Subject: Ceiling painting robot for our spray booths

Hello,

We build spray booths for furniture, machine and vehicle-part finishers and sell them through dealers. Our customers want the floor kept free for the conveyor. We need a six-axis painting robot that hangs from the booth ceiling and carries two automatic spray guns. We expect to sell 300 a year.

From its swivel axis it should reach at least 1.75 m to the wrist centre, and swivel through at least 270°. It carries 15 kg at the tool face, with the load's centre up to 150 mm in front of the face and 100 mm off its axis. We need 100°/s on the three main axes and 300°/s on the wrist axes, with repeatability of ±0.5 mm. To coat returned edges, the guns must turn at least 100° away from the forearm's line.

It works two shifts in solvent mist, in Zone 1, so it must suit EN IEC 60079 and ISO 10218-1. Overspray sticks to anything loose, so we want no motor or signal cables outside the arm. Four hoses of 8 mm outside diameter must reach the guns without hanging round the wrist. Our fitter supplies and draws them.

The ceiling frame takes M20 bolts and is drilled to your pattern. The foot, with its connections, must stay within 750 x 650 mm, and the robot under 600 kg. The control cabinet stands outside the booth; cables may come through wall or roof. The supply is 200 V three-phase, 3 kW on average. Clean, dry compressed air is available.

Dealers' fitters must be able to grease it without opening sealed spaces, and change any motor with the arm still hanging.

Our aim is a works cost below €30,000, without cabinet and guns.

Regards

**Design reasoning**

**What the load asks of each axis**

The worst static case is the arm stretched out level with 15 kg on it. I estimate the moving links at 65 kg for the upper arm, 52 kg for the elbow housing and 20 kg for forearm and wrist, drives included. About the shoulder that gives 9.81 × (65 × 0.41 + 52 × 1.13 + 20 × 1.68 + 15 × 2.06) = 1,470 N m. About the elbow it is 9.81 × (52 × 0.30 + 20 × 0.85 + 15 × 1.23) = 500 N m.

The swivel axis is vertical and sees inertia instead, about 300 kg m² with the arm stretched. Two shifts a day mean that the static torques must lie within the motors' continuous ratings.

**Reach and the three main drives**

The shoulder stands 290 mm ahead of the swivel axis, the upper arm is 825 mm long, and the wrist centre lies 815 mm along a forearm offset 300 mm from the elbow axis. Reach is 290 + 825 + √(300² + 815²) = 1,983 mm.

All three axes use bought two-stage cycloidal reducers with their own main bearings. At 80 % efficiency:

- Shoulder: 14.3 N m × 171 × 0.8 = 1,956 N m against 1,470.
- Elbow: 7.16 × 145 × 0.8 = 830 N m against 500.
- Swivel: 9.55 × 150 × 0.8 = 1,146 N m, and three times that for seconds. 3,400 / 300 = 11 rad/s², so full speed takes about 0.2 s.

At 120, 120 and 125°/s the motors turn 3,000, 3,420 and 3,020 r/min, under their 4,000.

**Getting cables through the joints**

The swivel reducer is hollow, with its motor 115 mm off centre in the turret. A 200 mm motor above the reducer would not fit the base's cable room, which is about 144 mm deep. The lines hang loose and greased through the bore. Over 370 mm they twist 150° each way, or 405° a metre. Many screened robot cables are rated for less, so the encoder cables' maker must confirm that figure.

Hollow reducers at shoulder and elbow would each need an offset motor and another gear stage. I use solid ones, with the motor on the axis and a cast cable duct on the opposite side. A 240 mm lip seal on a hardened sleeve closes each of these two joints. The cost aim decides for the solid reducers.

Side plugs at the foot would add roughly 180 mm for hood and cable bend to a base 646 mm long, and break the 750 mm limit. Cables and air therefore enter through a recessed plate in the mounting face.

**Keeping solvent away from the motors**

Individually flameproof motors would be heavy, and the plugs and encoder board would still need protection. Instead the motor rooms and ducts form one space purged with the clean compressed air. Three 4 mm hoses feed the far ends of the motor rooms. The air flows back to one exhaust with a 9 mm bore, over four times the area of the three 2.5 mm inlets together, so pressure stays low. A relief valve opens at 100 mbar.

Gear rooms are separate, and their grease plugs all open to the outside.

**A wrist that hoses can pass through**

A common roll-pitch-roll wrist bends at a solid joint, so the hoses would hang round it. Three roll axes set at an angle leave the middle open. At 45° between axes the guns turn at most 90° from the forearm, which is too little. At 60° they turn 120°.

Four 8 mm hoses bundle to 19 mm. The passage is 35 mm clear, lined by tubes and bronze elbows that do not turn with the drive, so that no hose touches a fast shaft. Round it run the inner tube (44/50 mm along its waist), the middle tube (54/62) and the outer tube (74/90). A wider passage would thicken the whole forearm.

**Where the wrist is driven and geared down**

The three 1 kW motors sit in the elbow housing. At the wrist they would hang over half a metre further from the shoulder, and purge air would have to cross the wrist's turning joints as well.

Each motor drives a spur wheel on the forearm axis, with 28:117, 28:111 and 43:105 teeth, module 1.25. The steps let the two forward pinions pass the wheels behind their own with 1.25 mm to spare. A 15:1 ring reducer follows on each wrist axis; on the last two it comes after the bevels.

That order matters. Each gear pair has 0.2 mm backlash. On the last axis it amounts to (0.2/65.6 + 2 × 0.2/35)/15 = 0.001 rad, or 0.09 mm at a gun 93 mm off axis. With the reducer at the motor end, the bevels alone would give 1.1 mm.

The price is speed: at 360°/s the tubes turn 900 r/min, and the largest wheel runs at 6.9 m/s. That is high for grease, whose grade and heating are still to be settled.

The load's centre is at most 350, 267 and 100 mm from the three axes. With the wrist's own weight that is about 61, 45 and 15 N m, against 130, 120 and 50 N m continuous.

**Iron down to the shoulder, mostly aluminium castings beyond it**

Each kilogram at the elbow costs the shoulder 9.81 × 0.825 = 8 N m, so the upper arm, elbow housing, nose and wrist bodies are A356-T6. The base is cast iron and the turret ductile iron, which the 600 kg limit allows.

All are sand cast, then milled on their seats. Die-casting tools for pieces this large and deeply cored would not pay at 300 a year. Sand cores also give closed boxes: walls are 11 mm in the base, 12 in the turret and 8 in the arm. Lids and flat covers are laser-cut 5052 sheet.

Aluminium under the shoulder's twelve M12 output screws needs help. At about 72 kN each, the heads alone would press on it with some 650 MPa. A 6 mm ring of 450 HB plate spreads this to about 76 MPa on average. Near each head it is some 210 MPa if the force fans out at 30°, about the yield of A356-T6, so the ring must become thicker or the preload lower.

**Gears and shafts**

The gears are 16MnCr5, turned, cut, case-hardened and superfinished. Straight bevels are milled in two sizes only, four small and two large. This is cheaper than ground spiral sets, and the reducers behind them hide the backlash. A shim behind each bevel sets its mesh.

The inner and middle tubes are 42CrMo4 with ground journals. On each shaft one bearing is fixed and the other floats against a wave washer, which takes up shims and heat.

**When an axis overruns**

The swivel's dog meets one of two S355 pins at ±153°, tapered to bend outside their seats. The energy is ½ × 300 × 2.09² = 655 J, plus the rotor's. Whether a pin and the iron round its seat can take that isn't shown, and must be calculated before release.

The shoulder's forward stop ends in a soft aluminium block. Peak drive torque puts 5,600 / 0.157 = 36 kN on it, or 74 MPa across its counterbores, which it bears, since 1050-H14 yields at 85 MPa or more. A full-speed overrun crushes it, and it is renewed from outside. Polyurethane buffers guard the shoulder's backward limit and both ends of the elbow.

**Building and servicing it**

The order is base, swivel reducer and turret, then shoulder, upper arm and elbow. The forearm is built on a bench and bolted on whole, and the wrist bodies follow. Then come the arm's and the wrist motors' harnesses, joined behind the elbow cover, then the covers, and the guns last. The cabinet's cables are plugged in under the connector plate before the robot is hung.

Motor 1 comes out through the turret's lid, motors 2 and 3 from under their covers, and the wrist motors from behind the rear cover. The brakes are inside the motors, so a shoulder or elbow motor may be removed only with the arm at its lowest, the upper arm plumb and the forearm's weight under the elbow. That weight's centre lies ahead of the elbow axis and below the line from it to the wrist centre, so the forearm rests at most arctan(815/300) = 70° below level, and the elbow allows 103°. In any other pose the arm would drop on the fitter; if a dead motor leaves it there, a lift table must bear it and carry it down as the brake is released. The tool must be held before a wrist motor is removed.

**Check against the brief**

- Reach 1.75 m: met, 1,983 mm.
- Swivel 270°: met, 300°.
- 15 kg at the stated offsets: within the rated continuous torque at every loaded axis, but not yet shown, as motors in closed rooms cool worse and their derating is to be worked out; the reducers' life, the bearings and the castings under this load are to be tested.
- Speeds: met by motor speed, 120°/s or more on the main axes and 360°/s on the wrist, where the fastest motor turns (900 + 60) × 111/28 = 3,806 r/min of its 6,000.
- Repeatability ±0.5 mm: to be tested.
- Guns 100° from the forearm's line: met, 120°.
- Zone 1 and ISO 10218-1: designed for; to be tested and certified. The encoder board's cell stays live when the purge fails, so its circuit must first be made intrinsically safe.
- No cables outside the arm: met.
- Four 8 mm hoses: met, through the 35 mm passage and four 10 mm holes in the adapter. Hose life in the two tight 60° bends, and under the wrist's twist, is to be tested.
- M20 frame: met, eight 22 mm holes.
- Foot 750 x 650 mm: met, 646 x 584 mm.
- Mass 600 kg: met by estimate, 155 + 195 + 65 + 52 + 14 + 6 = 487 kg. Castings may come out heavier; the first robot is to be weighed.
- 200 V three-phase: met. 3 kW average: to be tested on a real paint cycle.
- Greasing with sealed spaces shut: met.
- Motor change with the arm hanging: met, for the shoulder and elbow motors with the arm at its lowest, and for the wrist motors with the tool held.
- €30,000: not costed, so still open until all pieces and bought units are priced. Solid reducers at two joints, one motor type for the whole wrist, two bevel sizes and sand castings serve it.

Weak spots I accept: the motor box at the elbow limits that joint to 183°, and some edges that no chamfer tool reaches must be scraped by hand before painting. Not accepted but open: the turret and several aluminium castings have heavy places that may hold shrinkage voids, so the foundry must settle feeders and chills for them, and the first ones are to be X-rayed.

design.py (build123d, millimetres) builds the pieces and their assembly, and ends with product, the parts list, where each made piece names the folder of its shop programs. Its other words: bodies: what moves as one, the first standing still; joins: how the copies of a body hold; joints: a tree, each at 0 in the pose drawn; couples: gears, screws, belts and cables; order: each copy with the way it comes from, and how far; show: about six seconds of the product at work; stands: false if it is held, hung or bolted down; mounted: what a wall, door or bench holds; yearly: how many are made in a year; spec: the ratings, loads, sizes and flows of such a product; drives: what moves each axis; tools: tool points with their payload; harnesses: wires and cables with their ends, holds and runs, cut to length. Part 1 of 5:

FILE: design.py
"""Ceiling-mounted six-axis painting robot with a hollow three-roll wrist and two spray guns.

A piece is built about the origin of the joint that it sits on, so that its levels are those of its neighbours.
A casting is its outside less its room, both with stock; faces, bores and holes are then cut into it.
"""

import functools
from collections import namedtuple
from math import acos, atan2, ceil, cos, degrees, dist, hypot, pi, radians, sin, tan

from build123d import *


# ---------------------------------------------------------------- axes and pose
CEILING = 1810.4  # the mounting face over the lowest point of the arm
SHOULDER_OUT, SHOULDER_DROP = 290, 585
UPPER_ARM = 825
ELBOW_OFFSET = 300
FOREARM = 815
WRIST_OFFSET, WRIST_ANGLE = 95, 60
SWIVEL, LEAN, DROOP = -18, 17, 4.3  # turret on the base, upper arm from plumb, forearm below level
ROLL, BEND, TWIST = 209, -28, 34

# ---------------------------------------------------------------- shop standards
STOCK = 3  # left on a casting where it is machined
DRAFT = 1
FIT, WIDE_FIT = 0.02, 0.05  # off a pilot's radius, and off that of a main reducer or the wrist
PRESS, GEAR_PRESS, SOFT_PRESS = 0.02, 0.035, 0.045  # interference on the radius: hubs and pins, bevel gears, seals and their sleeves
RING_PRESS = 0.007  # an M6 seat, which takes 0.011 of a thin section bearing's C3 clearance of 0.018 to 0.043
RING_PLAY, WAVE = 0.01, 2  # a G6 seat, in which an outer ring floats; the fitted height of the wave spring behind that ring
SLIP = 0.005  # off a ground journal's radius, under a gear or an inner ring that is pushed on
NIP = 0.2  # a flange that clamps a bearing ring stays so far off its face
LEAD, WAIST_CORNER = 0.5, 0.5  # lead-in chamfer; radius at the end of a turned waist
SKIM = 2  # depth of a spot face
SLOT_PLAY = 1  # each way along a dowel's slot
EDGE = 0.3  # break on a milled edge that a hand meets
GASKET, GAP = 1.5, 1.2  # a flat gasket as cut, and as squeezed
Thread = namedtuple("Thread", "pitch clear head sink key")
METRIC = {3: Thread(0.5, 3.4, 5.5, 6.5, 2.5), 4: Thread(0.7, 4.5, 7, 8, 3), 5: Thread(0.8, 5.5, 8.5, 9.5, 4),
          6: Thread(1, 6.6, 10, 11, 5), 8: Thread(1.25, 9, 13, 15, 6), 10: Thread(1.5, 11, 16, 18, 8),
          12: Thread(1.75, 13.5, 18, 20, 10), 20: Thread(2.5, 22, 30, 36, 17)}
CONE_HEAD = 2.24  # head of an ISO 10642 screw, in diameters
PLUG_D, PLUG_PITCH, PLUG_LENGTH = 10, 1, 8  # DIN 908 and DIN 906 grease plugs
GREASE_WAY = 8
ORing = namedtuple("ORing", "bore cord groove gland")  # the groove's width, and the height that the cord is squeezed to
GUARD_RING, COLLAR_RING = ORing(38, 2.5, 3.3, 2), ORing(44, 2.5, 3.3, 2)
ELBOW_FOOT_RING, SHOULDER_FOOT_RING = ORing(80, 3, 4, 2.3), ORing(95, 3, 4, 2.3)

# ---------------------------------------------------------------- bought drives
Servo = namedtuple("Servo", "frame corner length pilot bolt_r bolt flange shaft reach key encoder")
MOTOR_1 = Servo(130, 24, 200, 110, 72.5, 8, 12, 24, 24, 8, 90)
MOTOR_2 = MOTOR_1._replace(length=240, reach=45)
MOTOR_3 = MOTOR_1._replace(length=170, reach=45)
WRIST_MOTOR = Servo(80, 9, 175, 70, 45, 6, 8, 19, 40, 6, 54)
ENCODER_LENGTH, KEY_RISE, KEY_PLAY = 34, 2.5, 0.3
POWER_SOCKET, SOCKET_MOUTH = 90, -25  # of a large motor: from its tail, and across it
MOTOR_1_OFFSET = 115

# Two-stage cycloidal reducers: the flange seats on z = 0, the motor is below and the output face above.
Cycloid = namedtuple("Cycloid", "flange_d flange bolt_r bolts bolt body_d pilot gears height out_d out_r outs out_bolt bore")
REDUCER_1 = Cycloid(347, 24, 158, 12, 12, 284, 25, 30, 70, 250, 102, 12, 12, 84)
REDUCER_2 = Cycloid(270, 20, 124, 16, 10, 222, 30, 22, 62, 200, 80, 12, 12, 38)
REDUCER_3 = Cycloid(222, 18, 101, 16, 8, 182, 22, 20, 48, 160, 62, 12, 10, 38)
INPUT_GEAR_D = 36
RATIO_1, RATIO_2, RATIO_3, RING_RATIO = 150, 171, 145, 15

Ring = namedtuple("Ring", "bore outer width")
SMALL_BEARING, LARGE_BEARING, ROLLER_BEARING = Ring(50, 65, 7), Ring(60, 78, 10), Ring(100, 150, 20)
WHEEL_BEARING = Ring(90, 115, 13)
SMALL_SEAT, LARGE_SEAT, WHEEL_SEAT = (size.outer / 2 - RING_PRESS for size in (SMALL_BEARING, LARGE_BEARING, WHEEL_BEARING))
SMALL_FLOAT, LARGE_FLOAT = (size.outer / 2 + RING_PLAY for size in (SMALL_BEARING, LARGE_BEARING))
SMALL_WAVE, LARGE_WAVE = (Ring(size.outer - 6, size.outer - 0.5, WAVE) for size in (SMALL_BEARING, LARGE_BEARING))
Wave = namedtuple("Wave", "size strip force grams")
WAVE_WASHERS = {"Small": Wave(SMALL_WAVE, 0.8, 220, 4), "Large": Wave(LARGE_WAVE, 1.25, 470, 6)}
SLEEVE_SEAL, HUB_SEAL, TUBE_SEAL = Ring(80, 100, 10), Ring(240, 270, 15), Ring(50, 62, 7)
NOSE_SEAL, WRIST_SEAL, FLANGE_SEAL, GUARD_SEAL = Ring(140, 160, 13), Ring(150, 160, 6), Ring(80, 96, 7), Ring(38, 48, 4)
WEAR_SLEEVE, RUNNING_GAP = Ring(232, HUB_SEAL.bore, 20), 2  # a hub seal's track; the gap between machined faces that turn
CLAMP_RING_2, CLAMP_RING_3 = Ring(134, 186, 6), Ring(100, 148, 5)  # under the heads of the output screws

# ---------------------------------------------------------------- base: z = 0 is the mounting face
BASE_PLATE, BASE_HEIGHT, BASE_WALL, BASE_DRAFT = 32, 290, 11, 1.6
BASE_R = 264
BASE_HIP, BASE_TAIL = (-47, 287, 40), (-368, 207, 34)  # corners of the plan, with their radii
BASE_BEVEL, BASE_ROUND = (18, 27), 12
FLANK_X, FLANK_LENGTH, FLANK_RISE = -209, 258, 1.5  # raised panel on each flank
PLATE_HALF = [(252, 292, 17), (-259, 292, 0), (-259, 282, 0), (-325, 282, 0), (-371, 265, 0)]
CHANNEL_X, CHANNEL_WIDTH, CHANNEL_DEPTH = -40, 134, 13
CEILING_HOLES = [(220, 262), (160, 262), (-222, 268), (-296, 254)]  # M20, each on both sides
CEILING_DOWEL = (100, 270)
COLLAR_R, COLLAR_Z, CUP_R = 213, -307, 203  # 5 of room wherever a cast face turns past another
TAIL_PAD = (-225, 162)
BULKHEAD_Z = -193
# Cables and hoses come through sealed transits in the booth's roof, over their glands and fittings; all plugs lie inside the purge
WELL_X, WELL_LENGTH, WELL_WIDTH, WELL_Z, WELL_LAND = -50, 544, 300, -50, 24  # recess of the connector plate
CONNECTOR_PLATE = 6
AIR_OUT_AT, RELIEF_AT = (-265, 85), (-265, 30)
YOKE, YOKE_BEND, YOKE_Y, YOKE_WIDTH = 5, 8, 88, 60  # the sockets' bracket
YOKE_X, YOKE_DROP = (-195, 92), (133, 60)  # its two legs' inner faces and lengths
POWER_Z, SIGNAL_Z = -121, -85
Gland = namedtuple("Gland", "x thread across height cable")
POWER_GLAND, SIGNAL_GLAND, GLAND_PITCH, GLAND_STUD = Gland(-138, 32, 36, 34, 20), Gland(45, 20, 24, 26, 10), 1.5, 9
AIR_IN_AT = [(-275 + 28 * k, -80) for k in range(3)]  # one feed each for the rooms of motor 2, motor 3 and the wrist motors
Fitting = namedtuple("Fitting", "thread across tube bore")
AIR_IN, AIR_OUT = Fitting(12, 14, 4, 2.5), Fitting(22, 27, 12, 9)  # the wide exhaust keeps the purge's pressure low
SIDE_COVER_ANGLE, SIDE_COVER_HEIGHT, SIDE_COVER = 64, 210, 3
FOAM, SPACER = 6, Ring(5.3, 8, 4)  # the side gasket follows its cast seat, and is squeezed down to the spacers
SIDE_WINDOW, SIDE_COVER_CORNER, SIDE_GASKET_LAND = (200, 112), 12, (30, 7)  # the land in height and in degrees
BOARD_X, BOARD_SIZE, BOARD, STANDOFF = 158, (70, 150), 1.6, 15
CELL_AT, CELL_PEGS = (20, -7), [(6, -2.75), (-6, -49.25)]  # holder of the AA lithium cell
STOP_PIN_R, STOP_PIN_D, STOP_PIN_TIP, STOP_PIN_SEAT, STOP_Z = 234, 40, 22, 80, -208  # two pins hang in niches of the far flank
STOP_PIN_ROOT = 36  # a pin's taper starts thinner than its shank, so that it bends outside its seat
STOP_GROOVE_AT, STOP_GROOVE, STOP_SCREW_R, STOP_WALLS = 42, (6, 4), 266, (271, 298)  # a pin's set screw, and the flank over each
STOP_SWIVEL = 153  # where the turret's dog meets a pin

# ---------------------------------------------------------------- turret: same origin, the arm lies in y = 0
SEAT_1, MOTOR_1_Z = -285, -358
FLANGE_R, FLANGE_TOP, FLANGE_BOTTOM = 241, -312, -335
DOG_AT, DOG_ANGLE, DOG_NOSE = -76, 16, 3  # the swivel's stop dog on the flange, with a stepped nose
NOTCH_AT, NOTCH_ANGLE = 142, 18  # a stop pin comes out through this notch in the flange
DRUM_R, DRUM_BOTTOM, TURRET_WALL = 213, -562, 12
COVES, COVE_WIDTH, COVE_HEIGHT = (60, 90, 120), 82, 33  # each on both sides
CHEEK_Y, CHEEK_INNER_Y, WEB_INNER_Y, FAR_PAD_Y = -197, -95, -58, 115
CHEEK_TOP, CHEEK_HEEL = -491, (-106, -620)
RECESS_AT, RECESS_ANGLE, RECESS = -145, 24, 7
LABEL_AT, LABEL_ANGLE, LABEL_Z = -152, 28, (-351, -470)
WEB_TOP_X = 211
BARREL_R, DOME_Y, SEAT_2, MOTOR_2_Y = 150, -208, -43, -113
SWING_R = 170  # room for the upper arm's hub
LID_OPENING = [(2, -73, 27), (2, 73, 27), (-168, 73, 27), (-187, 50, 27), (-187, -50, 27), (-168, -73, 27)]
LID, LID_LAND = 5, 18
FAR_FOOT, FAR_FOOT_SIZE, FAR_WINDOW = (8, -490), (160, 116), (84, 62)
FAR_FLOOR_Y, FAR_TOP_Y = 127, 189

Cover = namedtuple("Cover", "r side crown flat_r lobe_w lobe_r lobe_h bevel bolt_r scallops")
DOME = Cover(150, 139, 40, 77, 180, 243, 136, 36, 139, 10)
ELBOW_COVER = Cover(144, 89, 10, 132, 168, 232, 60, 14, 134, 8)
COVER_WALL, COVER_FLANGE, SCALLOP_R, BUTTON_R = 6, 13, 16, 15
DOME_LOBE_ANGLE = 125

# ---------------------------------------------------------------- upper arm: origin on axis 2, the elbow is toward -z
ARM_ROOT, ARM_TIP, ARM_DEPTH, ARM_CORNER, ARM_WALL = 222, 180, 174, 37, 8
ARM_PARTING, ARM_END = 5, 720
HUB_R, HUB_NEAR, HUB_FAR, HUB_WEB, HUB_LUG = 150, SEAT_2 + RUNNING_GAP, 114, 39, 15
HUB_LUG_ANGLES, HUB_LUG_Y = (-62, 6), (-30, 18)  # the forward stop; its tip is the crush block
CRUSH_HEIGHT, CRUSH_LENGTH, FORWARD_STOP, BACKWARD_STOP = 13, 24, 131, -65.4  # and the shoulder's angles at its two stops
RAMP_AT, RAMP_SLANT = 147, 14  # the step that clears the turret
KNUCKLE_R, KNUCKLE_FAR, SEAT_3, MOTOR_3_Y = 147, 104, -35, 21
PAD_Y = -90
PANEL_AT, PANEL_SIZE, PANEL_Y = 461, (130, 158), -94
BOSS_ROWS, BOSS_SPAN, BOSS_D = (271, 556), 92, 28
DUCT_WIDTH, DUCT_LENGTH, DUCT_FACE, DUCT_RIM, DUCT_WALL = 152, 254, -252, -170, 7
DUCT_FOOT, DUCT_WINDOW_AT, DUCT_WINDOW = 155, 203, (66, 56)
OPENING_STOP, OPENING_ANGLE, OPENING_R, OPENING_Y = 103.2, 121, 167, (-56, -20)  # the elbow's angle at its opening buffers, and their places

# ---------------------------------------------------------------- elbow housing: x along axis 4, axis 3 is above x = 0
EAR_NEAR, EAR_STEP, EAR_FAR, EAR_WEB = -168, -145, 0, -101
BOX = [(-165, -33, 14), (-122, -85, 14), (83, -85, 14), (113, -55, 14), (113, 135, 12), (100, 148, 12), (-130, 148, 14), (-165, 114, 14)]
BOX_REAR, BOX_SEAM, BOX_FRONT, BOX_WALL = -185, -32, 250, 8
BOX_PADS = [((41, 53), (98, 78), 4), ((161, 45), (119, 118), 1.5)]  # centre, size, height
REAR_HOLES = [(-155, -2), (-152, 108), (-90, 139), (45, 139), (104, 10), (70, -76), (-75, -76)]
REAR_FLANGE = 28
RIB_CORE_END = 214
MOUTH_BOSS = 18  # thickness of the rear cover round its hose port
MOTOR_WALL, GEAR_FLOOR = 172, 186
NOSE_FLANGE = [(-141, -62, 12), (-122, -85, 12), (83, -85, 12), (113, -55, 12), (113, 135, 12), (-141, 135, 12)]
NOSE_HOLES = [(-130, -52), (-85, -74), (79, -74), (102, 45), (101, 123), (50, 124), (-95, 124), (-130, 70)]
NOSE_DOWELS = [(-130, 112), (102, -26)]
NOSE_FOOT, NOSE_END, NOSE_R, NOSE_RISE = 276, 473, 92, 7
NOSE_PAD_Y, NOSE_PLUG = -93, (300, -3)
END_RING_R, END_RING_FACE, ROLLER_AT, TRACK_AT = 100, 502, 449, 486

# ---------------------------------------------------------------- forearm drive: stations along axis 4
MODULE, WHEEL_FACE, BACKLASH, PRESSURE_ANGLE = 1.25, 12, 0.1, 20
PINION_TEETH, WHEEL_TEETH = {4: 28, 5: 28, 6: 43}, {4: 117, 5: 111, 6: 105}  # stepped, so that a pinion passes the wheels behind its own
MOTOR_CIRCLE = {axis: MODULE * (PINION_TEETH[axis] + teeth) / 2 for axis, teeth in WHEEL_TEETH.items()}
SPUR_RATIO = {axis: teeth / PINION_TEETH[axis] for axis, teeth in WHEEL_TEETH.items()}
MOTOR_ANGLES = {4: 180, 5: 110, 6: 55}
WHEEL_AT = {4: 220, 5: 206, 6: 192}
PINION_HUB_D, PINION_NECK_D, HOB_RUN_OUT, WHEEL_ROOM_D = 36, 31, 15, 155
PARALLEL_KEY_B = 3  # width
PARALLEL_KEY_H = 3  # height
PARALLEL_KEY_L = 10  # length over the round ends
PARALLEL_KEY_CHAMFER = 0.2  # chamfer of the long edges
KEYSEAT, KEYWAY = 1.8, 1.4  # DIN 6885 depths in shaft and hub
HOLDER_AT, REDUCER_4_AT, REDUCER_4_SEAT, REDUCER_4_OUT, REDUCER_4_D, REDUCER_4_STUB = 234, 260, 285, 290, 144, 72
SLEEVE_BORE = 95
INNER_TUBE, MIDDLE_TUBE, OUTER_TUBE, GUARD = (44, 52), (54, 62), (74, 90), (35, 38)  # bore, outside
WAIST_D, WAIST_LAND = 50, 10  # the inner tube is turned true: 2 of room to a middle tube that bows 0.9, and 3 to the guard
TUBE_SEAL_AT, TUBE_LEAD, TUBE_TAIL = 172, (1.8, 5), 3  # DIN 3760 cone that opens the lip, and its end behind the seal
GUARD_SEAT, GUARD_PILOT, GUARD_FLANGE_R, MOUTH_FLANGE = 156, 48, 34, 4
HOSE_BORE, GUARD_ELBOW_D, GUARD_BEND, ELBOW_FACE = GUARD[0], 45, 24, 18
SPIGOT_ROOT, SPIGOT_END, SPIGOT_LEAD = 12.5, 36, (1.1, 4)
BUSH_AT, BUSH_D, BUSH_PLAY, BUSH_GRIP = 24, 41, 0.1, 16  # where a guard rides on a spigot
SHELF_AT, SHELF_R, SHELF_DEPTH, SHELF_ANGLE = 2, 25, 16, 100  # a guard elbow's seat in its wrist body
LUG_R, LUG_WIDTH, LUG_BOLT_R, LUG_ANGLE = 39, 60, 32, 160

# ---------------------------------------------------------------- wrist: stations from where two axes cross
WRIST_JOINT, WRIST_R, WRIST_BORE = -68, 73.5, 96
FOOT_R, FOOT_AT, FOOT_TOP = 84, 68, 78
REDUCER_5_SEAT, REDUCER_5_PILOT, CARRIER_5_R = 38, 124, 55
HAND_R, NECK_R, NECK_END = 57, 61, 62
REDUCER_6_FLANGE, REDUCER_6_OUT = 6, 82
CAP_END, TOOL_FACE, TOOL_R = 88, 101, 56
TOOL_PILOT, TOOL_BOLT_R = 80, 49
BEVEL_MODULE, BEVEL_CONE = 2.5, 90 - WRIST_ANGLE / 2
Bevel = namedtuple("Bevel", "teeth face bore front back")
SMALL_BEVEL, LARGE_BEVEL = Bevel(28, 8, 48, 19, 32), Bevel(36, 9, 60, 40, 49)
SHAFT_END, PULLER_GROOVE = 25, 1.5  # a small bevel stands out over its shaft, with a groove so wide and deep for an extractor
SHIM = 0.3  # behind each bevel, picked from 0.1 to 0.5 by gauging the mounting distance before the gear is pressed on
SMALL_STOP, LARGE_STOP = SMALL_BEVEL.back + SHIM, LARGE_BEVEL.back + SHIM
BEVEL_SEAT = SMALL_STOP + SMALL_BEARING.width  # shoulder behind a small bevel's bearing

# ---------------------------------------------------------------- tool: stations along axis 6
ADAPTER_TOP, BAR_AT = 114, 231
POST_D, TENON_D, ROD_D, EYE_D = 16, 12, 12, 24
BAR_LENGTH, GUN_SPACING, GUN_OFFSET = 190, 160, 47
LEVER_STUD = 25

# ---------------------------------------------------------------- cable clips
TRUNK_D, ARM_BUNDLE_D, WRIST_BUNDLE_D = 18, 14, 12  # each a little under its bundle
CLIP_TAB, CLIP_BOSS, CLINCH_HOLE = 2.2, 10, 8.75
BRACKET, BRACKET_X, BRACKET_Y, BRACKET_FOOT = 3, (-40, 4), -36, 33
BRACKET_KNEE, BRACKET_DROP, BRACKET_TIP = 25, 136, (10, 34)


# ================================================================ sketch and feature helpers
ADD, CUT, KEEP = Mode.ADD, Mode.SUBTRACT, Mode.INTERSECT
PLANES = {"x": Plane.YZ, "y": Plane.XZ, "z": Plane.XY}
WAYS = {"x": Vector(1, 0, 0), "y": Vector(0, 1, 0), "z": Vector(0, 0, 1)}
HERE, FLIP, ALONG_Y, ALONG_X = Location(), Rot(180, 0, 0), Rot(-90, 0, 0), Rot(0, 90, 0)
Feature = namedtuple("Feature", "kind at d depth detail", defaults=(0, 0, None))
Bolts = namedtuple("Bolts", "spots size grip length head", defaults=("ISO4762",))
Dowels = namedtuple("Dowels", "spots d length")
features = []


def piece(build):
    """Builds a piece once, and keeps its machined features as make_<piece>.features."""
    @functools.cache
    @functools.wraps(build)
    def make():
        first = len(features)
        part = build()
        make.features = features[first:]
        return part
    return make


def polar(r, angle, centre=(0, 0)):
    return centre[0] + r * cos(radians(angle)), centre[1] + r * sin(radians(angle))


def ring(r, count, start=0, centre=(0, 0)):
    return [polar(r, start + 360 * k / count, centre) for k in range(count)]


def up(z):
    return Pos(0, 0, z)


def spot(way, level, point=(0, 0)):
    """A place on the face at that level which looks the given way, such as "-y"; its z points out of the face."""
    origin = PLANES[way[1]].from_local_coords(point) + WAYS[way[1]] * level
    return Location(Plane(origin, x_dir=PLANES[way[1]].x_dir, z_dir=WAYS[way[1]] * int(way[0] + "1")))


def spots(way, level, points):
    return [spot(way, level, p) for p in points]


def radial(r, angle, level=0):
    """A place on a round face about the z axis."""
    return Rot(0, 0, angle) * spot("+x", r, (0, level))


def placed(at, pattern):
    return pattern._replace(spots=[at * s for s in pattern.spots])


def oblong(size, r, centre=(0, 0)):
    return [(centre[0] + a * size[0] / 2, centre[1] + b * size[1] / 2, r) for a, b in ((1, -1), (1, 1), (-1, 1), (-1, -1))]


def wrap(before, centre, r, after):
    """Corners that lead an outline anticlockwise from one point round a circle to the next."""
    def normal(p, side):
        return degrees(atan2(p[1] - centre[1], p[0] - centre[0]) + side * acos(r / dist(p[:2], centre)))
    start = normal(before, 1)
    step = (normal(after, -1) - start) % 360 / 2
    return [(*polar(r / cos(radians(step / 2)), start + step * k, centre), r) for k in (0.5, 1.5)]


def around(corners):
    """Each corner with its radius, the ways in and out of it, and its turn: positive where it is convex."""
    points = [Vector(c[0], c[1]) for c in corners]
    sense = 1 if sum(a.cross(b).Z for a, b in zip(points, points[1:] + points[:1])) > 0 else -1
    for k, p in enumerate(points):
        a, b = (p - points[k - 1]).normalized(), (points[(k + 1) % len(points)] - p).normalized()
        yield p, corners[k][2] if len(corners[k]) > 2 else 0, a, b, sense * atan2(a.cross(b).Z, a.dot(b))


def outline(corners, inset=0):
    """A sketch through corners (x, y) or (x, y, radius), drawn in by inset all round."""
    arcs, edges = [], []
    for p, r, a, b, turn in around(corners):
        p += (b - a) * (inset / sin(turn)) if inset else Vector()
        r = r and max(r - inset * (1 if turn > 0 else -1), min(r, 3))
        run, rise = r * tan(abs(turn) / 2), r / cos(turn / 2) - r
        arcs.append((p - a * run, p + (b - a).normalized() * rise, p + b * run) if r else (p,))
    for arc, following in zip(arcs, arcs[1:] + arcs[:1]):
        if len(arc) > 1:
            edges.append(Edge.make_three_point_arc(*arc))
        if (following[0] - arc[-1]).length > 1e-6:
            edges.append(Edge.make_line(arc[-1], following[0]))
    return Face(Wire(edges))


def disc(r, centre=(0, 0)):
    return Pos(*centre) * Face(Wire.make_circle(r))


def prism(axis, sketch, start, end, draft=0, at=HERE, mode=ADD):
    """Extrudes a sketch along an axis between two levels; with draft it narrows toward the end."""
    solid = extrude(Face(sketch.outer_wire(), sketch.inner_wires()), amount=abs(end - start), taper=draft, mode=Mode.PRIVATE).solid()
    if solid.center().Z * (end - start) * PLANES[axis].z_dir.dot(WAYS[axis]) < 0:
        solid = solid.mirror(Plane.XY)
    add(at * Pos(WAYS[axis] * start) * (PLANES[axis] * solid), mode=mode)


def spin(profile, at=HERE, arc=360, mode=ADD):
    """Revolves a profile of (radius, level) about the z axis of a place."""
    revolve(at * (Plane.XZ * outline(profile)), Axis.Z.located(at), arc, mode=mode)


def barrel(r, start, end, at=HERE, draft=0, mode=ADD):
    spin([(0, start), (r, start), (r - abs(end - start) * tan(radians(draft)), end), (0, end)], at, mode=mode)


def broken(profile, edge=LEAD):
    """The profile with a chamfer on each square outside corner."""
    result = []
    for p, r, a, b, turn in around(profile):
        square = p.X > 0 and not r and turn > 1.5 and abs(a.X * a.Y) < 1e-6
        result += [(q.X, q.Y) for q in (p - a * edge, p + b * edge)] if square else [(p.X, p.Y, r)]
    return result


def turned(profile, edge=LEAD):
    profile = broken(profile, edge)
    spin(profile)
    features.append(Feature("turn", HERE, detail=outline(profile)))


def knurled(ends, d, length):
    """A straight knurl from each end face; like a thread, it is drawn plain."""
    features.extend(Feature("knurl", at, d, length) for at in ends)


def sink(kind, places, d, depth, profile, detail=None):
    tool = Solid.revolve(Plane.XZ * outline(profile), 360, Axis.Z)
    add([at * tool for at in places], mode=CUT)
    features.extend(Feature(kind, at, d, depth, detail) for at in places)


def faced(way, level, sketch, stock=STOCK, at=HERE):
    """Mills the stock off all that lies within the sketch."""
    prism(way[1], sketch, level, level + int(way[0] + "1") * (stock + 0.5), at=at, mode=CUT)
    bounds = at * Pos(WAYS[way[1]] * level) * (PLANES[way[1]] * sketch)
    features.append(Feature("face", at * spot(way, level), 0, stock, bounds))


def deburred(way, *levels, at=HERE):
    """Breaks the rims of the cut faces at these levels; like a knurl, the break is not drawn."""
    features.extend(Feature("deburr", at * spot(way, level), 0, EDGE) for level in levels)


def bored(at, d, depth, lead=LEAD):
    """A bore with a flat floor; with a lead-in it is an H7 seat."""
    mouth = [(d / 2 + lead, 0), (d / 2, -lead)] if lead else [(d / 2, 0)]
    sink("bore", [at], d, depth, [(0, 0), *mouth, (d / 2, -depth), (0, -depth)], lead)


def spigot(at, d, depth, land=12):
    """Cuts a cast collar to size from outside, and faces a land round its foot."""
    r = d / 2
    sink("spigot", [at], d, depth, [(r - 2 * LEAD, 0), (r + land, 0), (r + land, -depth), (r, -depth), (r, -2 * LEAD)], (2 * LEAD, land))


def grooved(at, r, root, width):
    """A turned groove under a place, from a round face of radius r to its root: outside, or in a bore."""
    sink("groove" if root < r else "groove_in", [at], 2 * root, width, [(root, 0), (r, 0), (r, -width), (root, -width)], 2 * r)


def waisted(at, r, root, length):
    """A turned waist under a place; the tool enters it down a ramp."""
    ramp = 2 * (r - root)
    sink("waist", [at], 2 * root, length, [(r, 0), (r, -length), (root, -length, WAIST_CORNER), (root, -ramp)], (2 * r, ramp))


def ring_groove(at, r, width, depth):
    sink("gland", [at], 2 * r, depth, [(r - width, 0), (r, 0), (r, -depth), (r - width, -depth)], width)


def face_groove(at, size):
    """An O-ring's groove in a face; the pressure inside holds the ring against its outer wall."""
    ring_groove(at, size.bore / 2 + size.cord, size.groove, size.gland)


def drill_point(d, depth):
    return [(d / 2, -depth), (0, -depth - d / 2 / tan(radians(70)))]


def drilled(places, d, depth, kind="drill"):
    sink(kind, places, d, depth, [(0, 0), (d / 2, 0), *drill_point(d, depth)])


def jig_drilled(places, d, depth):
    sink("sunk", places, d, depth, [(0, 0), (d / 2, 0), (d / 2, -depth), (0, -depth - d / 2 / tan(radians(59)))])


def eased(places, d):
    """Countersinks the burr off where a drill comes out."""
    sink("sunk", places, d, 1, [(0, 0), (d / 2 + LEAD, 0), (d / 2 - LEAD, -2 * LEAD), (0, -2 * LEAD)], d + 2 * LEAD)


def counterbored(places, d, height):
    """A flat seat at each place, cleared to that height."""
    sink("seat", [at * up(height) for at in places], d, height, [(0, 0), (d / 2, 0), (d / 2, -height), (0, -height)])


def threaded(places, size, depth, pitch=None):
    pitch = pitch or METRIC[size].pitch
    core = round(size - pitch + 0.01, 1)
    hole = [(0, 0), (size / 2, 0), (size / 2, -depth), (core / 2, -depth), *drill_point(core, depth + 2 * pitch)]
    sink("tap", places, size, depth, hole, (pitch, core))


def tapped(bolts, through=0):
    threaded(bolts.spots, bolts.size, through or round(bolts.length - bolts.grip + 1.5 * METRIC[bolts.size].pitch + 0.5))


def cleared(bolts, sunk=0, from_joint=False):
    """Clearance holes, drilled from the heads' side or from the joint face, and a seat for each head if it is sunk."""
    seats = [at * up(bolts.grip) for at in bolts.spots]
    if sunk:
        counterbored(seats, METRIC[bolts.size].sink, sunk)
    drilled([at * FLIP for at in bolts.spots] if from_joint else seats, METRIC[bolts.size].clear, bolts.grip + 0.5)


def countersunk(bolts, height):
    """Holes for countersunk screws, opened to that height over their heads."""
    head, clear = CONE_HEAD * bolts.size, METRIC[bolts.size].clear
    d = ceil(head)
    rise = (d - head) / 2 - 0.05
    rims = [at * up(bolts.grip + rise) for at in bolts.spots]
    jig_drilled([at * up(height) for at in rims], d + 2, height)
    sink("sunk", rims, clear, bolts.grip + 1, [(0, 0), (d / 2, 0), (clear / 2, (clear - d) / 2), *drill_point(clear, bolts.grip + 1)], d)


def reamed(dowels, mate=False):
    """Dowel holes in the piece under the pattern, or in its mate above it."""
    drilled([at * FLIP if mate else at for at in dowels.spots], dowels.d, dowels.length / 2 + 1, "ream")


def slotted(dowels, toward):
    """The mate's slot for the first dowel. It is H7 wide and points at the pilot or dowel that centres the mate, so it only clocks it"""
    mouth, length, depth = dowels.spots[0] * FLIP, dowels.d + 2 * SLOT_PLAY, dowels.length / 2 + 1
    x, y, _ = (mouth.inverse() * toward).position
    at = mouth * Rot(0, 0, degrees(atan2(y, x)))
    prism("z", outline(oblong((length, dowels.d), dowels.d / 2)), 0, -depth, at=at, mode=CUT)
    features.append(Feature("slot", at, dowels.d, depth, length))


def located(dowels):
    """The mate of two dowels has a slot for the first and a reamed hole for the second."""
    slotted(dowels, dowels.spots[1])
    reamed(dowels._replace(spots=dowels.spots[1:]), mate=True)


def gauged(*holes):
    """Reamed holes for the gauge that sets a joint's zero."""
    for at, d, depth in holes:
        sink("ream", [at], d, depth, [(0, 0), (d / 2, 0), (d / 2, -depth), (0, -depth)])


def plug_holes(places, wall):
    threaded(places, PLUG_D, wall + 3, PLUG_PITCH)


def grease_way(at, length, d=PLUG_D - PLUG_PITCH):
    """A long drilling with a plug's thread at its mouth."""
    mouth = PLUG_LENGTH + 3
    plug_holes([at], PLUG_LENGTH)
    jig_drilled([at * up(-mouth)], d, length - mouth)


def punched(pattern, d=None):
    """Holes through a plate or gasket at a pattern of screws or dowels."""
    with Locations(*pattern.spots):
        Cylinder((d or METRIC[pattern.size].clear) / 2, 20, mode=CUT)


# ================================================================ places
SHOULDER = (SHOULDER_OUT, -SHOULDER_DROP)
KNUCKLE = (0, -UPPER_ARM)
OBLIQUE = Rot(0, WRIST_ANGLE, 0)
TURRET = up(CEILING)
BASE = TURRET * Rot(0, 0, -SWIVEL)
ARM = TURRET * Pos(SHOULDER_OUT, 0, -SHOULDER_DROP) * Rot(0, -LEAN, 0)
ELBOW = ARM * up(-UPPER_ARM) * Rot(0, LEAN + DROOP, 0) * up(-ELBOW_OFFSET)
AXIS_4 = ELBOW * ALONG_X
TUBE = AXIS_4 * Rot(0, 0, ROLL)
WRIST = TUBE * up(FOREARM)
AXIS_5 = WRIST * OBLIQUE
HAND = AXIS_5 * Rot(0, 0, BEND)
NECK = up(WRIST_OFFSET) * OBLIQUE
AXIS_6 = HAND * NECK
TOOL = AXIS_6 * Rot(0, 0, TWIST)
CROSSINGS = [WRIST, HAND * up(WRIST_OFFSET)]  # of axes 4 and 5, and of 5 and 6

# Within the link that carries them.
ON_AXIS_2, ON_AXIS_3, ON_EAR = spot("+y", 0, SHOULDER), spot("+y", 0, KNUCKLE), spot("+y", 0, (0, ELBOW_OFFSET))
REDUCER_1_AT, REDUCER_2_AT, REDUCER_3_AT = up(SEAT_1), spot("+y", SEAT_2, SHOULDER), spot("-y", SEAT_3, KNUCKLE)
OUTPUT_2_AT, OUTPUT_3_AT = spot("+y", SEAT_2), spot("-y", SEAT_3, (0, ELBOW_OFFSET))
MOTOR_1_AT = Pos(-MOTOR_1_OFFSET, 0, MOTOR_1_Z)
MOTOR_2_AT = spot("+y", MOTOR_2_Y, SHOULDER) * Rot(0, 0, 170)
MOTOR_3_AT = spot("-y", MOTOR_3_Y, KNUCKLE) * Rot(0, 0, 20)
WRIST_MOTOR_AT = {axis: spot("+x", MOTOR_WALL, polar(MOTOR_CIRCLE[axis], angle)) * Rot(0, 0, 90) for axis, angle in MOTOR_ANGLES.items()}
DOME_AT = spot("-y", DOME_Y, SHOULDER) * Rot(0, 0, DOME_LOBE_ANGLE)
ELBOW_COVER_AT = spot("+y", KNUCKLE_FAR, KNUCKLE) * Rot(0, 0, -90)
SIDE_COVER_AT = up(-BASE_PLATE + 5) * Rot(0, BASE_DRAFT, 0)
BOARD_AT = Pos(BOARD_X, 0, BULKHEAD_Z + STANDOFF)
PLATE_TOP = WELL_Z + GAP + CONNECTOR_PLATE
POWER_AT, SIGNAL_AT = spot("+x", YOKE_X[0], (YOKE_Y, POWER_Z)), spot("-x", YOKE_X[1], (YOKE_Y, SIGNAL_Z))
STOP_REACH = STOP_SWIVEL + DOG_ANGLE / 2 + degrees(STOP_PIN_TIP / 2 / STOP_PIN_R)
STOP_ANGLES = (DOG_AT + STOP_REACH, DOG_AT - DOG_NOSE - STOP_REACH)
STOP_PINS = [Rot(0, 0, angle) * spot("-z", STOP_Z, (STOP_PIN_R, 0)) for angle in STOP_ANGLES]
LUG_TIP = Rot(0, -HUB_LUG_ANGLES[1], 0)
CRUSH_AT = LUG_TIP * Pos(HUB_R + 0.5 + CRUSH_HEIGHT / 2, sum(HUB_LUG_Y) / 2, -CRUSH_LENGTH)
ROD_AT = [Pos(0, side * GUN_SPACING / 2, BAR_AT) * ALONG_X for side in (-1, 1)]
GUN_AT = [Pos(GUN_OFFSET, side * GUN_SPACING / 2, BAR_AT) for side in (-1, 1)]


# ================================================================ screw and dowel patterns
def case_bolts(unit, length):
    return Bolts(spots("+z", 0, ring(unit.bolt_r, unit.bolts, 180 / unit.bolts)), unit.bolt, unit.flange, length)


def output_bolts(unit, grip, length):
    return Bolts(spots("+z", unit.height, ring(unit.out_r, unit.outs, 180 / unit.outs)), unit.out_bolt, grip, length)


def output_dowel(unit):
    return Dowels([spot("+z", unit.height, (unit.out_r - 19, 0))], 8, 16)


def motor_bolts(motor):
    return Bolts(spots("-z", 0, ring(motor.bolt_r, 4, 45)), motor.bolt, motor.flange, 25 if motor.bolt == 8 else 20)


def draw_bolt(motor):
    """Draws an input gear on to the end of its motor's shaft; that of axis 1 is sunk, under the reducer's crank gears."""
    end = [up(motor.reach)]
    return Bolts(end, 8, 7, 20, "ISO10642") if motor is MOTOR_1 else Bolts(end, 8, 8, 25)


def cover_holes(cover):
    corner = ((cover.lobe_r - 12) ** 2 - (cover.lobe_w / 2 - 12) ** 2) ** 0.5
    return [*ring(cover.bolt_r, cover.scallops)[1:], (cover.lobe_r - 11, 0), *[(corner, s * (cover.lobe_w / 2 - 12)) for s in (-1, 1)]]


def cover_bolts(cover):
    return Bolts(spots("+z", 0, cover_holes(cover)), 6, COVER_FLANGE, 25)


def grid(xs, ys, centre=(0, 0)):
    return [(centre[0] + x, centre[1] + y) for x in xs for y in ys]


CASE_1, CASE_2, CASE_3 = case_bolts(REDUCER_1, 45), case_bolts(REDUCER_2, 40), case_bolts(REDUCER_3, 35)
OUT_1 = output_bolts(REDUCER_1, BULKHEAD_Z - SEAT_1 - REDUCER_1.height, 40)
OUT_2 = output_bolts(REDUCER_2, HUB_WEB - SEAT_2 - REDUCER_2.height + CLAMP_RING_2.width, 45)
OUT_3 = output_bolts(REDUCER_3, SEAT_3 - REDUCER_3.height - EAR_WEB + CLAMP_RING_3.width, 40)
MOTOR_1_BOLTS, MOTOR_2_BOLTS, MOTOR_3_BOLTS = (placed(at, motor_bolts(MOTOR_1)) for at in (MOTOR_1_AT, MOTOR_2_AT, MOTOR_3_AT))
WRIST_MOTOR_BOLTS = {axis: placed(at, motor_bolts(WRIST_MOTOR)) for axis, at in WRIST_MOTOR_AT.items()}
SLEEVE_BOLTS = Bolts(spots("+z", BULKHEAD_Z, ring(50, 4, 45)), 5, 6, 16)
PLATE_BOLTS = Bolts(spots("+z", WELL_Z, grid(range(-240, 241, 120), (-136, 136), (WELL_X, 0)) + grid((-258, 258), (-50, 50), (WELL_X, 0))),
                    6, GAP + CONNECTOR_PLATE, 16)
POWER_BOLTS = Bolts(spots("+z", 0, grid((-16, 16), (-51.5, 51.5))), 4, 4, 10)  # bulkhead housing of size 16 B
SIGNAL_BOLTS = Bolts(spots("+z", 0, grid((-12, 12), (-12, 12))), 3, 3, 8)
YOKE_BOLTS = Bolts(spots("-z", WELL_Z + GAP, grid((-85, 0), (-20, 20), (0, YOKE_Y))), 6, YOKE, 12)
BOARD_HOLES = grid((-28, 28), (-68, 68))
STANDOFFS = spots("+z", BULKHEAD_Z, [(BOARD_X + x, y) for x, y in BOARD_HOLES])
BOARD_BOLTS = Bolts([at * up(STANDOFF) for at in STANDOFFS], 3, BOARD, 8)
EARTH_BOLT = Bolts([spot("+z", BULKHEAD_Z, (-160, 80))], 6, 1.6, 12)
SIDE_HOLES = grid((-29, -14.5, 0, 14.5, 29), (-20, 20 - SIDE_COVER_HEIGHT)) + grid((-29, 29), (-SIDE_COVER_HEIGHT / 2,))  # angle, level
SIDE_BOLTS = Bolts([radial(BASE_R + 1, *hole) for hole in SIDE_HOLES], 5, SPACER.width + SIDE_COVER, 16, "ISO7380")
LID_BOLTS = Bolts(spots("-z", DRUM_BOTTOM, grid((-19, -87, -155), (-82, 82)) + grid((11, -196), (-30, 30))), 5, GAP + LID, 16, "ISO7380")
BRACKET_BOLTS = Bolts(spots("-z", MOTOR_1_Z, grid((-31, -11), (-56,))), 6, BRACKET, 12)
DOME_BOLTS, ELBOW_COVER_BOLTS = placed(DOME_AT, cover_bolts(DOME)), placed(ELBOW_COVER_AT, cover_bolts(ELBOW_COVER))
FAR_FOOT_BOLTS = Bolts(spots("+y", FAR_PAD_Y, grid((-55, 55), (-32, 32), FAR_FOOT)), 8, FAR_FLOOR_Y - SKIM - FAR_PAD_Y, 20)
FAR_FOOT_DOWELS = Dowels(spots("+y", FAR_PAD_Y, grid((-62, 62), (0,), FAR_FOOT)), 6, 12)
FAR_LID_ANGLES = range(-110, 91, 40)
FAR_LID_HOLES = [*[polar(BARREL_R - 9, a, SHOULDER) for a in FAR_LID_ANGLES], (180, -443), (70, -442), (-58, -444), (-61, -536), (40, -601), (140, -660)]
FAR_LID_BOLTS = Bolts(spots("+y", FAR_TOP_Y, FAR_LID_HOLES), 5, GAP + LID, 16, "ISO7380")
BOSS_BOLTS = Bolts(spots("-y", PAD_Y, grid((-BOSS_SPAN / 2, BOSS_SPAN / 2), [-t for t in BOSS_ROWS])), 8, 0, 10, "ISO7380")
DUCT_HOLES = [(x, z - UPPER_ARM) for x, z in ((-58, 236), (58, 236), (-62, 167))]
DUCT_BOLTS = Bolts(spots("-y", PAD_Y, DUCT_HOLES), 8, 17, 30)
DUCT_DOWELS = Dowels(spots("-y", PAD_Y, grid((-54, 54), (202 - UPPER_ARM,))), 6, 12)
REAR_BOLTS = Bolts(spots("-x", BOX_SEAM, REAR_HOLES), 6, REAR_FLANGE, 40)
MOUTH_SEAT = BOX_REAR + MOUTH_FLANGE + GAP
MOUTH_BOLTS = Bolts(spots("-x", MOUTH_SEAT, ring(32, 4, 45)), 4, MOUTH_FLANGE + GAP, 12)
COLLAR_BOLTS = Bolts(spots("-z", GUARD_SEAT, ring(GUARD_FLANGE_R - 5, 3)), 4, 5, 12)
NOSE_BOLTS = Bolts(spots("+x", BOX_FRONT, NOSE_HOLES), 8, 17, 30)
NOSE_PINS = Dowels(spots("+x", BOX_FRONT, NOSE_DOWELS), 8, 30)  # they enter before the inner tube meets its seal
END_RING_BOLTS = Bolts(spots("+z", NOSE_END, ring(88, 8, 22.5)), 5, 22, 30)
CASE_4 = Bolts(spots("-z", REDUCER_4_SEAT, ring(66, 8, 22.5)), 5, REDUCER_4_SEAT - HOLDER_AT - 12, 50)
OUT_4 = Bolts(spots("-z", REDUCER_4_OUT, ring(53, 8)), 5, 22, 30)
TUBE_REAR = ROLLER_AT - 3
TUBE_BOLTS = Bolts(spots("-z", TUBE_REAR, ring(43, 8, 22.5)), 5, 8, 16)
WRIST_BOLTS = Bolts(spots("-z", WRIST_JOINT, ring(62, 8, 22.5)), 6, 15, 25, "ISO10642")
WRIST_DOWEL = Dowels([spot("-z", WRIST_JOINT, (-62, 0))], 6, 12)
LUG_BOLTS = Bolts(spots("-z", SHELF_AT, [polar(LUG_BOLT_R, 180 + a) for a in (-14, 14)]), 5, 8, 16)
LUG_DOWELS = Dowels(spots("-z", SHELF_AT, [polar(LUG_BOLT_R, 180 + a) for a in (-37, 37)]), 6, 12)
CARRIER_5 = Bolts(spots("+z", REDUCER_5_SEAT, ring(CARRIER_5_R, 6, 30)), 6, 21, 30)
FOOT_BOLTS = Bolts(spots("+z", FOOT_AT, ring(69, 8, 22.5)), 5, 5, 12)
CAP_BOLTS = Bolts(spots("+z", NECK_END, ring(55, 8)), 4, 18, 25)
OUT_6 = Bolts(spots("+z", REDUCER_6_OUT, ring(31, 6)), 5, 9, 16)
TOOL_BOLTS = Bolts(spots("+z", TOOL_FACE, ring(TOOL_BOLT_R, 6, 30)), 6, 6.5, 16)
TOOL_DOWEL = Dowels([spot("+z", TOOL_FACE, (TOOL_BOLT_R, 0))], 6, 12)
POST_BOLTS = Bolts([spot("-z", ADAPTER_TOP - 9)], 6, 7, 20)
BAR_BOLTS = Bolts([spot("+z", BAR_AT - 3)], 6, 8.5, 20)
GUN_BOLTS = Bolts([at * spot("+y", ROD_D / 2 + 12) for at in GUN_AT], 6, 0, 12)
STOP_SCREWS = Bolts([radial(STOP_PIN_R + STOP_PIN_D / 2 - STOP_GROOVE[1], angle, STOP_Z + STOP_GROOVE_AT) for angle in STOP_ANGLES], 6, 16, 16, "ISO4026")
CRUSH_BOLTS = Bolts(spots("+z", 0, grid((0,), (-12, 12))), 5, 7, 16)

# Each gear room has a grease inlet and, beyond its gears, an outlet; all open to the outside. A main reducer is filled through its spur room.
# The grease passes discs and main bearings, leaves the carrier by a way in its output face, and follows a drilling in the link on that face.
CARRIER_WAYS = {REDUCER_1: (114, 60), REDUCER_2: (61, 180), REDUCER_3: (43, 180)}  # radius and angle
INLET_1, OUTLET_1 = radial(FLANGE_R, 120, (FLANGE_TOP + FLANGE_BOTTOM) / 2), radial(BASE_R - 16, CARRIER_WAYS[REDUCER_1][1], BULKHEAD_Z - 11)
INLET_2, OUTLET_2 = ON_AXIS_2 * radial(BARREL_R, 98, MOTOR_2_Y + 30), spot("-x", -HUB_R, (HUB_WEB - 11, 0))
INLET_3, OUTLET_3 = ON_AXIS_3 * radial(KNUCKLE_R, 190, MOTOR_3_Y - 8), spot("-x", -KNUCKLE_R, (EAR_WEB + 9, ELBOW_OFFSET))
PLUGS_4 = spots("+y", BOX[3][0] + 2, grid((206,), (-30, 50)))
PLUG_NOSE, PLUG_WRIST = spot("-y", NOSE_PAD_Y - 2, NOSE_PLUG), spot("-y", SKIM - WRIST_R, (0, -28))
OUTLET_NOSE, OUTLET_WRIST = spot("+y", NOSE_R - 0.5, (412, NOSE_RISE)), Rot(0, 0, -120) * Rot(0, 50, 0) * up(WRIST_R)
PORTS_HAND = [NECK * Rot(0, 0, -115) * Rot(0, 102, 0) * up(HAND_R), NECK * radial(NECK_R - 1, -68, 38)]

# At a joint's zero a gauge enters a hole in each of its two links, and the encoder is set. Each hole: place, diameter, depth.
ZERO_R, ZERO_ANGLE = 228, 105
ZERO_1 = (spot("-z", COLLAR_Z, polar(ZERO_R, ZERO_ANGLE)), 8, 12), (spot("+z", FLANGE_TOP, polar(ZERO_R, ZERO_ANGLE)), 8, 25)
ZERO_2 = (ON_AXIS_2 * radial(BARREL_R, 0, SEAT_2 - 9), 6, 6), (ALONG_Y * radial(HUB_R, 0, HUB_WEB - 11), 6, 6)
ZERO_3 = (ON_AXIS_3 * radial(KNUCKLE_R, 180, ARM_PARTING + 9), 6, 6), (ON_EAR * radial(KNUCKLE_R, 180, EAR_FAR - 10), 6, 6)
ZERO_4 = (spot("+z", END_RING_FACE, (0, 90)), 3, 4), (spot("+z", END_RING_FACE, (0, 62)), 3, 5)
ZERO_5 = (OBLIQUE * radial(FOOT_R, -90, FOOT_AT - 13), 3, 4), (radial(FOOT_R, -90, FOOT_AT + 2), 3, 4)
ZERO_6 = (radial(NECK_R, -112.5, CAP_END - 5), 3, 4), (radial(TOOL_R, -112.5, CAP_END + 4.5), 3, 4)

# The purge air's nozzles, each at the far end of a motor room.
NOZZLE_2, NOZZLE_3 = (at * spot("-z", 0, (-98, 0)) for at in (MOTOR_2_AT, MOTOR_3_AT))
NOZZLE_4, NOZZLE_LENGTH = spot("-x", MOTOR_WALL - SKIM, (-115, 78)), 24

# Polyurethane buffers beyond the shoulder's backward limit and both of the elbow's. An overrun at full speed and load brings 440 J
# at the shoulder and 120 J at the elbow; they take it in 11 of the 14 mm, 9.5 of the 11 mm (opening) and 7 of the 20 mm that are free.
Buffer = namedtuple("Buffer", "at d height stud")
BUFFER_STUD, BUFFER_RECESS = 12, 22
ARM_ANVIL = spot("-x", -107, (ARM_PARTING, -168))  # where the upper arm's back meets the shoulder buffer

SHOULDER_BUFFER = Buffer(Pos(SHOULDER_OUT, 0, -SHOULDER_DROP) * Rot(0, -BACKWARD_STOP, 0) * ARM_ANVIL * up(40) * FLIP, 80, 40, 12)
CLOSING_BUFFER = Buffer(Pos(69.4, -45, 171.2 - UPPER_ARM) * Rot(0, 151.4, 0), 50, 22, 10)
OPENING_SEAT = up(-UPPER_ARM) * Rot(0, -OPENING_ANGLE, 0) * Pos(OPENING_R, ARM_PARTING) * Rot(DRAFT, 0, 0)
OPENING_BUFFERS = [Buffer(OPENING_SEAT * Pos(0, y - ARM_PARTING), 30, 30, 8) for y in OPENING_Y]

# Cable clips: each place is the clip's screw hole; the bundle runs along its y, on its -x side.
Clip = namedtuple("Clip", "at d")
BASE_CLIP = Clip(spot("+z", BULKHEAD_Z + 4 * CLIP_BOSS, (-150, 22)) * Rot(0, 0, 90), TRUNK_D)
TURRET_CLIP = Clip(spot("+y", BRACKET_Y, (sum(BRACKET_TIP) / 2, MOTOR_1_Z - BRACKET_DROP + 12)), TRUNK_D)
FAR_DUCT_CLIP = Clip(spot("+y", FAR_FLOOR_Y + 2 * CLIP_BOSS, (150, -505)) * Rot(0, 0, -70), ARM_BUNDLE_D)
HUB_CLIP = Clip(spot("+y", HUB_WEB + CLIP_BOSS, (19, -101)), ARM_BUNDLE_D)
ARM_CLIP = Clip(spot("-y", ARM_DEPTH / 2 - ARM_WALL - CLIP_BOSS, (12, DUCT_WINDOW_AT + 9 - UPPER_ARM)), ARM_BUNDLE_D)
DUCT_CLIP = Clip(spot("+y", DUCT_FACE + DUCT_WALL + CLIP_BOSS, (18, 85 - UPPER_ARM)), WRIST_BUNDLE_D)
BOX_CLIP = Clip(spot("-x", 25, (-120, 114)) * Rot(0, 0, 180), WRIST_BUNDLE_D)


def clip_bolt(clip):
    return Bolts([clip.at], 6, CLIP_TAB, 12 if clip is TURRET_CLIP else 10)


def clip_eye(d):
    """The middle of the bundle, from the clip's screw hole."""
    return Pos(-d / 2 - 9, 0, d / 2 + 3)


# ================================================================ base
def base_plan(inset):
    near_hip, near_tail = ((x, -y, r) for x, y, r in (BASE_HIP, BASE_TAIL))
    return outline([near_tail, near_hip, *wrap(near_hip, (0, 0), BASE_R, BASE_HIP), BASE_HIP, BASE_TAIL], inset)


def base_flanks():
    low = BASE_BEVEL[1] - BASE_HEIGHT + 5
    with BuildPart() as flanks:
        prism("z", base_plan(-FLANK_RISE), -BASE_PLATE, low, BASE_DRAFT)
        prism("z", outline(oblong((FLANK_LENGTH, 700), 0, (FLANK_X, 0))), -BASE_PLATE, low, DRAFT, mode=KEEP)
    return flanks.part


def base_shell(inset):
    """The drafted body under the plate, with its bevelled and rounded lower edge."""
    with BuildPart() as shell:
        prism("z", base_plan(inset), -BASE_PLATE, inset - BASE_HEIGHT, BASE_DRAFT)
        floor = shell.faces().sort_by(Axis.Z)[0]
        chamfer(floor.edges(), BASE_BEVEL[0] - inset / 2, BASE_BEVEL[1] - inset / 2, reference=floor)
        if not inset:
            fillet([e for e in shell.edges() if abs((e @ 0).Z - (e @ 1).Z) < 0.01 and e.center().Z < -BASE_HEIGHT / 2], BASE_ROUND)
    return shell.part


def well(inset):
    return outline(oblong((WELL_LENGTH, WELL_WIDTH), 34, (WELL_X, 0)), inset)


def curved_strip(inner, outer, top, bottom, angle, at=HERE, mode=ADD):
    spin([(inner, top), (outer, top), (outer, bottom), (inner, bottom)], at * Rot(0, 0, -angle / 2), angle, mode)


def stop_niche(inset, start, end):
    for angle in STOP_ANGLES:
        prism("z", outline(oblong((130, 76), 14, (COLLAR_R + 63, 0)), inset), start, end, DRAFT, Rot(0, 0, angle), CUT)


@functools.cache
def base_outside():
    with BuildPart() as base:
        plate = PLATE_HALF + [(x, -y, r) for x, y, r in reversed(PLATE_HALF)]
        prism("z", outline([(x, y, r or 3) for x, y, r in plate]), -BASE_PLATE, STOCK, DRAFT)
        for x, width in ((CHANNEL_X, CHANNEL_WIDTH), (-355, 18)):  # channels across the mounting face
            trough = [(x + s * (width / 2 + flare), z, r) for s, flare, z, r in
                      ((-1, 2, 2 * STOCK, 0), (-1, -2, -CHANNEL_DEPTH, 5), (1, -2, -CHANNEL_DEPTH, 5), (1, 2, 2 * STOCK, 0))]
            prism("y", outline(trough), -300, 300, mode=CUT)
        add(base_shell(0))
        add(base_flanks())
        barrel(COLLAR_R, -BASE_HEIGHT, COLLAR_Z - STOCK, draft=DRAFT)
        barrel(18, -BASE_HEIGHT, COLLAR_Z - STOCK, Pos(*polar(ZERO_R, ZERO_ANGLE)), DRAFT)  # boss of the zero hole
        prism("z", outline(oblong((50, 30), 4, TAIL_PAD)), -BASE_HEIGHT, COLLAR_Z - STOCK, DRAFT)  # pad under the tail
        curved_strip(BASE_R - 8, BASE_R + 1, 0, -SIDE_COVER_HEIGHT, SIDE_COVER_ANGLE, SIDE_COVER_AT)
        stop_niche(0, COLLAR_Z - STOCK - 1, STOP_Z)
    return base.part


@functools.cache
def base_room():
    """Cable room, well of the connector plate, and the cup over reducer 1"""
    roof, deck, rim = SEAT_1 + REDUCER_1.height - 5, BULKHEAD_Z + SKIM, COLLAR_Z - STOCK - 1
    with BuildPart() as room:
        add(base_shell(BASE_WALL))
        prism("z", well(-BASE_WALL), 0, WELL_Z - 18, mode=CUT)
        spin([(0, deck), (COLLAR_R, deck, 12), (COLLAR_R, COLLAR_Z), (0, COLLAR_Z)], mode=CUT)
        prism("z", outline(oblong((60, 400), 0, (BASE_R - 6, 0))), 0, -BASE_PLATE - BASE_WALL, mode=CUT)  # roof where the body stands out under the plate
        stop_niche(-BASE_WALL, COLLAR_Z, STOP_Z + STOP_PIN_SEAT + BASE_WALL)  # a niche's walls rise into its pin's boss, which joins bulkhead and flank
        barrel(12, 8, -50, OUTLET_1, mode=CUT)  # carries the grease outlet across the cable room
        for angle in (60, 150, 180, 210, 260, 310):  # ribs from the cup to the walls
            prism("y", outline([(190, deck - 14), (430, deck - 14), (430, COLLAR_Z), (190, COLLAR_Z)]), -5, 5, at=Rot(0, 0, angle), mode=CUT)
        barrel(11, SKIM, -5 * CLIP_BOSS, BASE_CLIP.at, draft=-3, mode=CUT)
        for at in placed(SIDE_COVER_AT, SIDE_BOLTS).spots:  # bosses that keep the side cover's threads blind
            barrel(9, -5, -18, at, 10, CUT)
        prism("z", well(WELL_LAND), WELL_Z - 20, WELL_Z + STOCK)
        prism("z", well(-1), WELL_Z + STOCK, 2 * STOCK)
        spin([(0, deck + 1), (38, deck + 1), (38, roof), (CUP_R, roof, 8), (CUP_R, rim), (0, rim)])
        prism("x", outline(oblong(SIDE_WINDOW, 20, (0, -132))), 215, BASE_R + 6)
    return room.part


def output_seat(unit, at, bolts, clamp=None):
    """Pilot, bolt holes and dowel slot for a reducer's output; in aluminium, the heads bear on a clamp ring."""
    bored(at * up(unit.height - 5) * FLIP, unit.out_d, 5, 2 * LEAD)
    if clamp:
        web = bolts.grip - clamp.width
        bored(at * up(unit.height + web + SKIM + 1), clamp.outer + 1, SKIM + 1, 0)
        cleared(placed(at, bolts._replace(grip=web)))
    else:
        cleared(placed(at, bolts), SKIM + 1)
    slotted(placed(at, output_dowel(unit)), at)


def grease_outlet(unit, at, port, d=7):
    """A drilling from a plug outside to a hole over the way in a reducer's carrier."""
    foot = at * spot("-z", unit.height, polar(*CARRIER_WAYS[unit]))
    drilled([foot], GREASE_WAY, 1 - (foot.inverse() * port).position.Z)
    grease_way(port, -(port.inverse() * foot).position.Z, d)


@piece
def make_base():
    with BuildPart() as base:
        add(base_outside())
        add(base_room(), mode=CUT)
        for x, length in ((150, 380), (-250, 420)):
            faced("+z", 0, outline(oblong((length, 720), 1, (x, 0))))
        deburred("+z", 0)
        faced("+z", WELL_Z, well(0))
        faced("+z", BULKHEAD_Z, disc(62), SKIM)
        bored(up(BULKHEAD_Z), SLEEVE_SEAL.bore + 2, 28)
        faced("-z", COLLAR_Z, disc(ZERO_R + 21))
        deburred("-z", COLLAR_Z)
        output_seat(REDUCER_1, REDUCER_1_AT, OUT_1)
        jig_drilled([OUTLET_1 * up(14)], 14, 14)
        grease_outlet(REDUCER_1, REDUCER_1_AT, OUTLET_1, 9)
        counterbored([at * up(-STOP_PIN_SEAT) for at in STOP_PINS], STOP_PIN_D, STOP_PIN_SEAT)
        eased(STOP_PINS, STOP_PIN_D)
        for angle, wall in zip(STOP_ANGLES, STOP_WALLS):
            jig_drilled([radial(wall, angle, STOP_Z + STOP_GROOVE_AT)], 8, wall - STOP_SCREW_R)
            threaded([radial(STOP_SCREW_R, angle, STOP_Z + STOP_GROOVE_AT)], STOP_SCREWS.size, STOP_SCREWS.length + 1)
        gauged(ZERO_1[0])
        ceiling = [(x, s * y) for x, y in CEILING_HOLES for s in (-1, 1)]
        drilled(spots("+z", 0, ceiling), METRIC[20].clear, BASE_PLATE + 1)
        eased(spots("-z", -BASE_PLATE, ceiling), METRIC[20].clear)
        drilled(spots("+z", 0, grid(CEILING_DOWEL[:1], (-CEILING_DOWEL[1], CEILING_DOWEL[1]))), 16, 20, "ream")
        for bolts in (SLEEVE_BOLTS, PLATE_BOLTS):
            tapped(bolts)
        counterbored(STANDOFFS, 11, SKIM + 1)
        threaded(STANDOFFS, 3, 7)
        counterbored(EARTH_BOLT.spots, 36, SKIM + 1)
        tapped(EARTH_BOLT)
        clip_seat(BASE_CLIP)
        tapped(placed(SIDE_COVER_AT, SIDE_BOLTS))
        threaded([spot("-y", -PLATE_HALF[2][1], (-280, -16))], 8, 16)  # outer earth point
    return base.part


def clip_seat(clip):
    counterbored([clip.at], 26, SKIM + 1)
    tapped(clip_bolt(clip))


def side_sheet(inner, thickness, hole=None):
    with BuildPart() as sheet:
        curved_strip(inner, inner + thickness, 0, -SIDE_COVER_HEIGHT, SIDE_COVER_ANGLE)
        fillet([e for e in sheet.edges() if abs(e.length - thickness) < 0.01], SIDE_COVER_CORNER)
        punched(SIDE_BOLTS, hole)
    return sheet.part


@piece
def make_side_cover():
    return side_sheet(BASE_R + 1 + SPACER.width, SIDE_COVER)


@piece
def make_side_gasket():
    land, arc = SIDE_GASKET_LAND
    with BuildPart() as sheet:
        add(side_sheet(BASE_R + 1, FOAM, SPACER.outer))
        curved_strip(BASE_R, BASE_R + FOAM + 2, -land, land - SIDE_COVER_HEIGHT, SIDE_COVER_ANGLE - 2 * arc, mode=CUT)
    return sheet.part
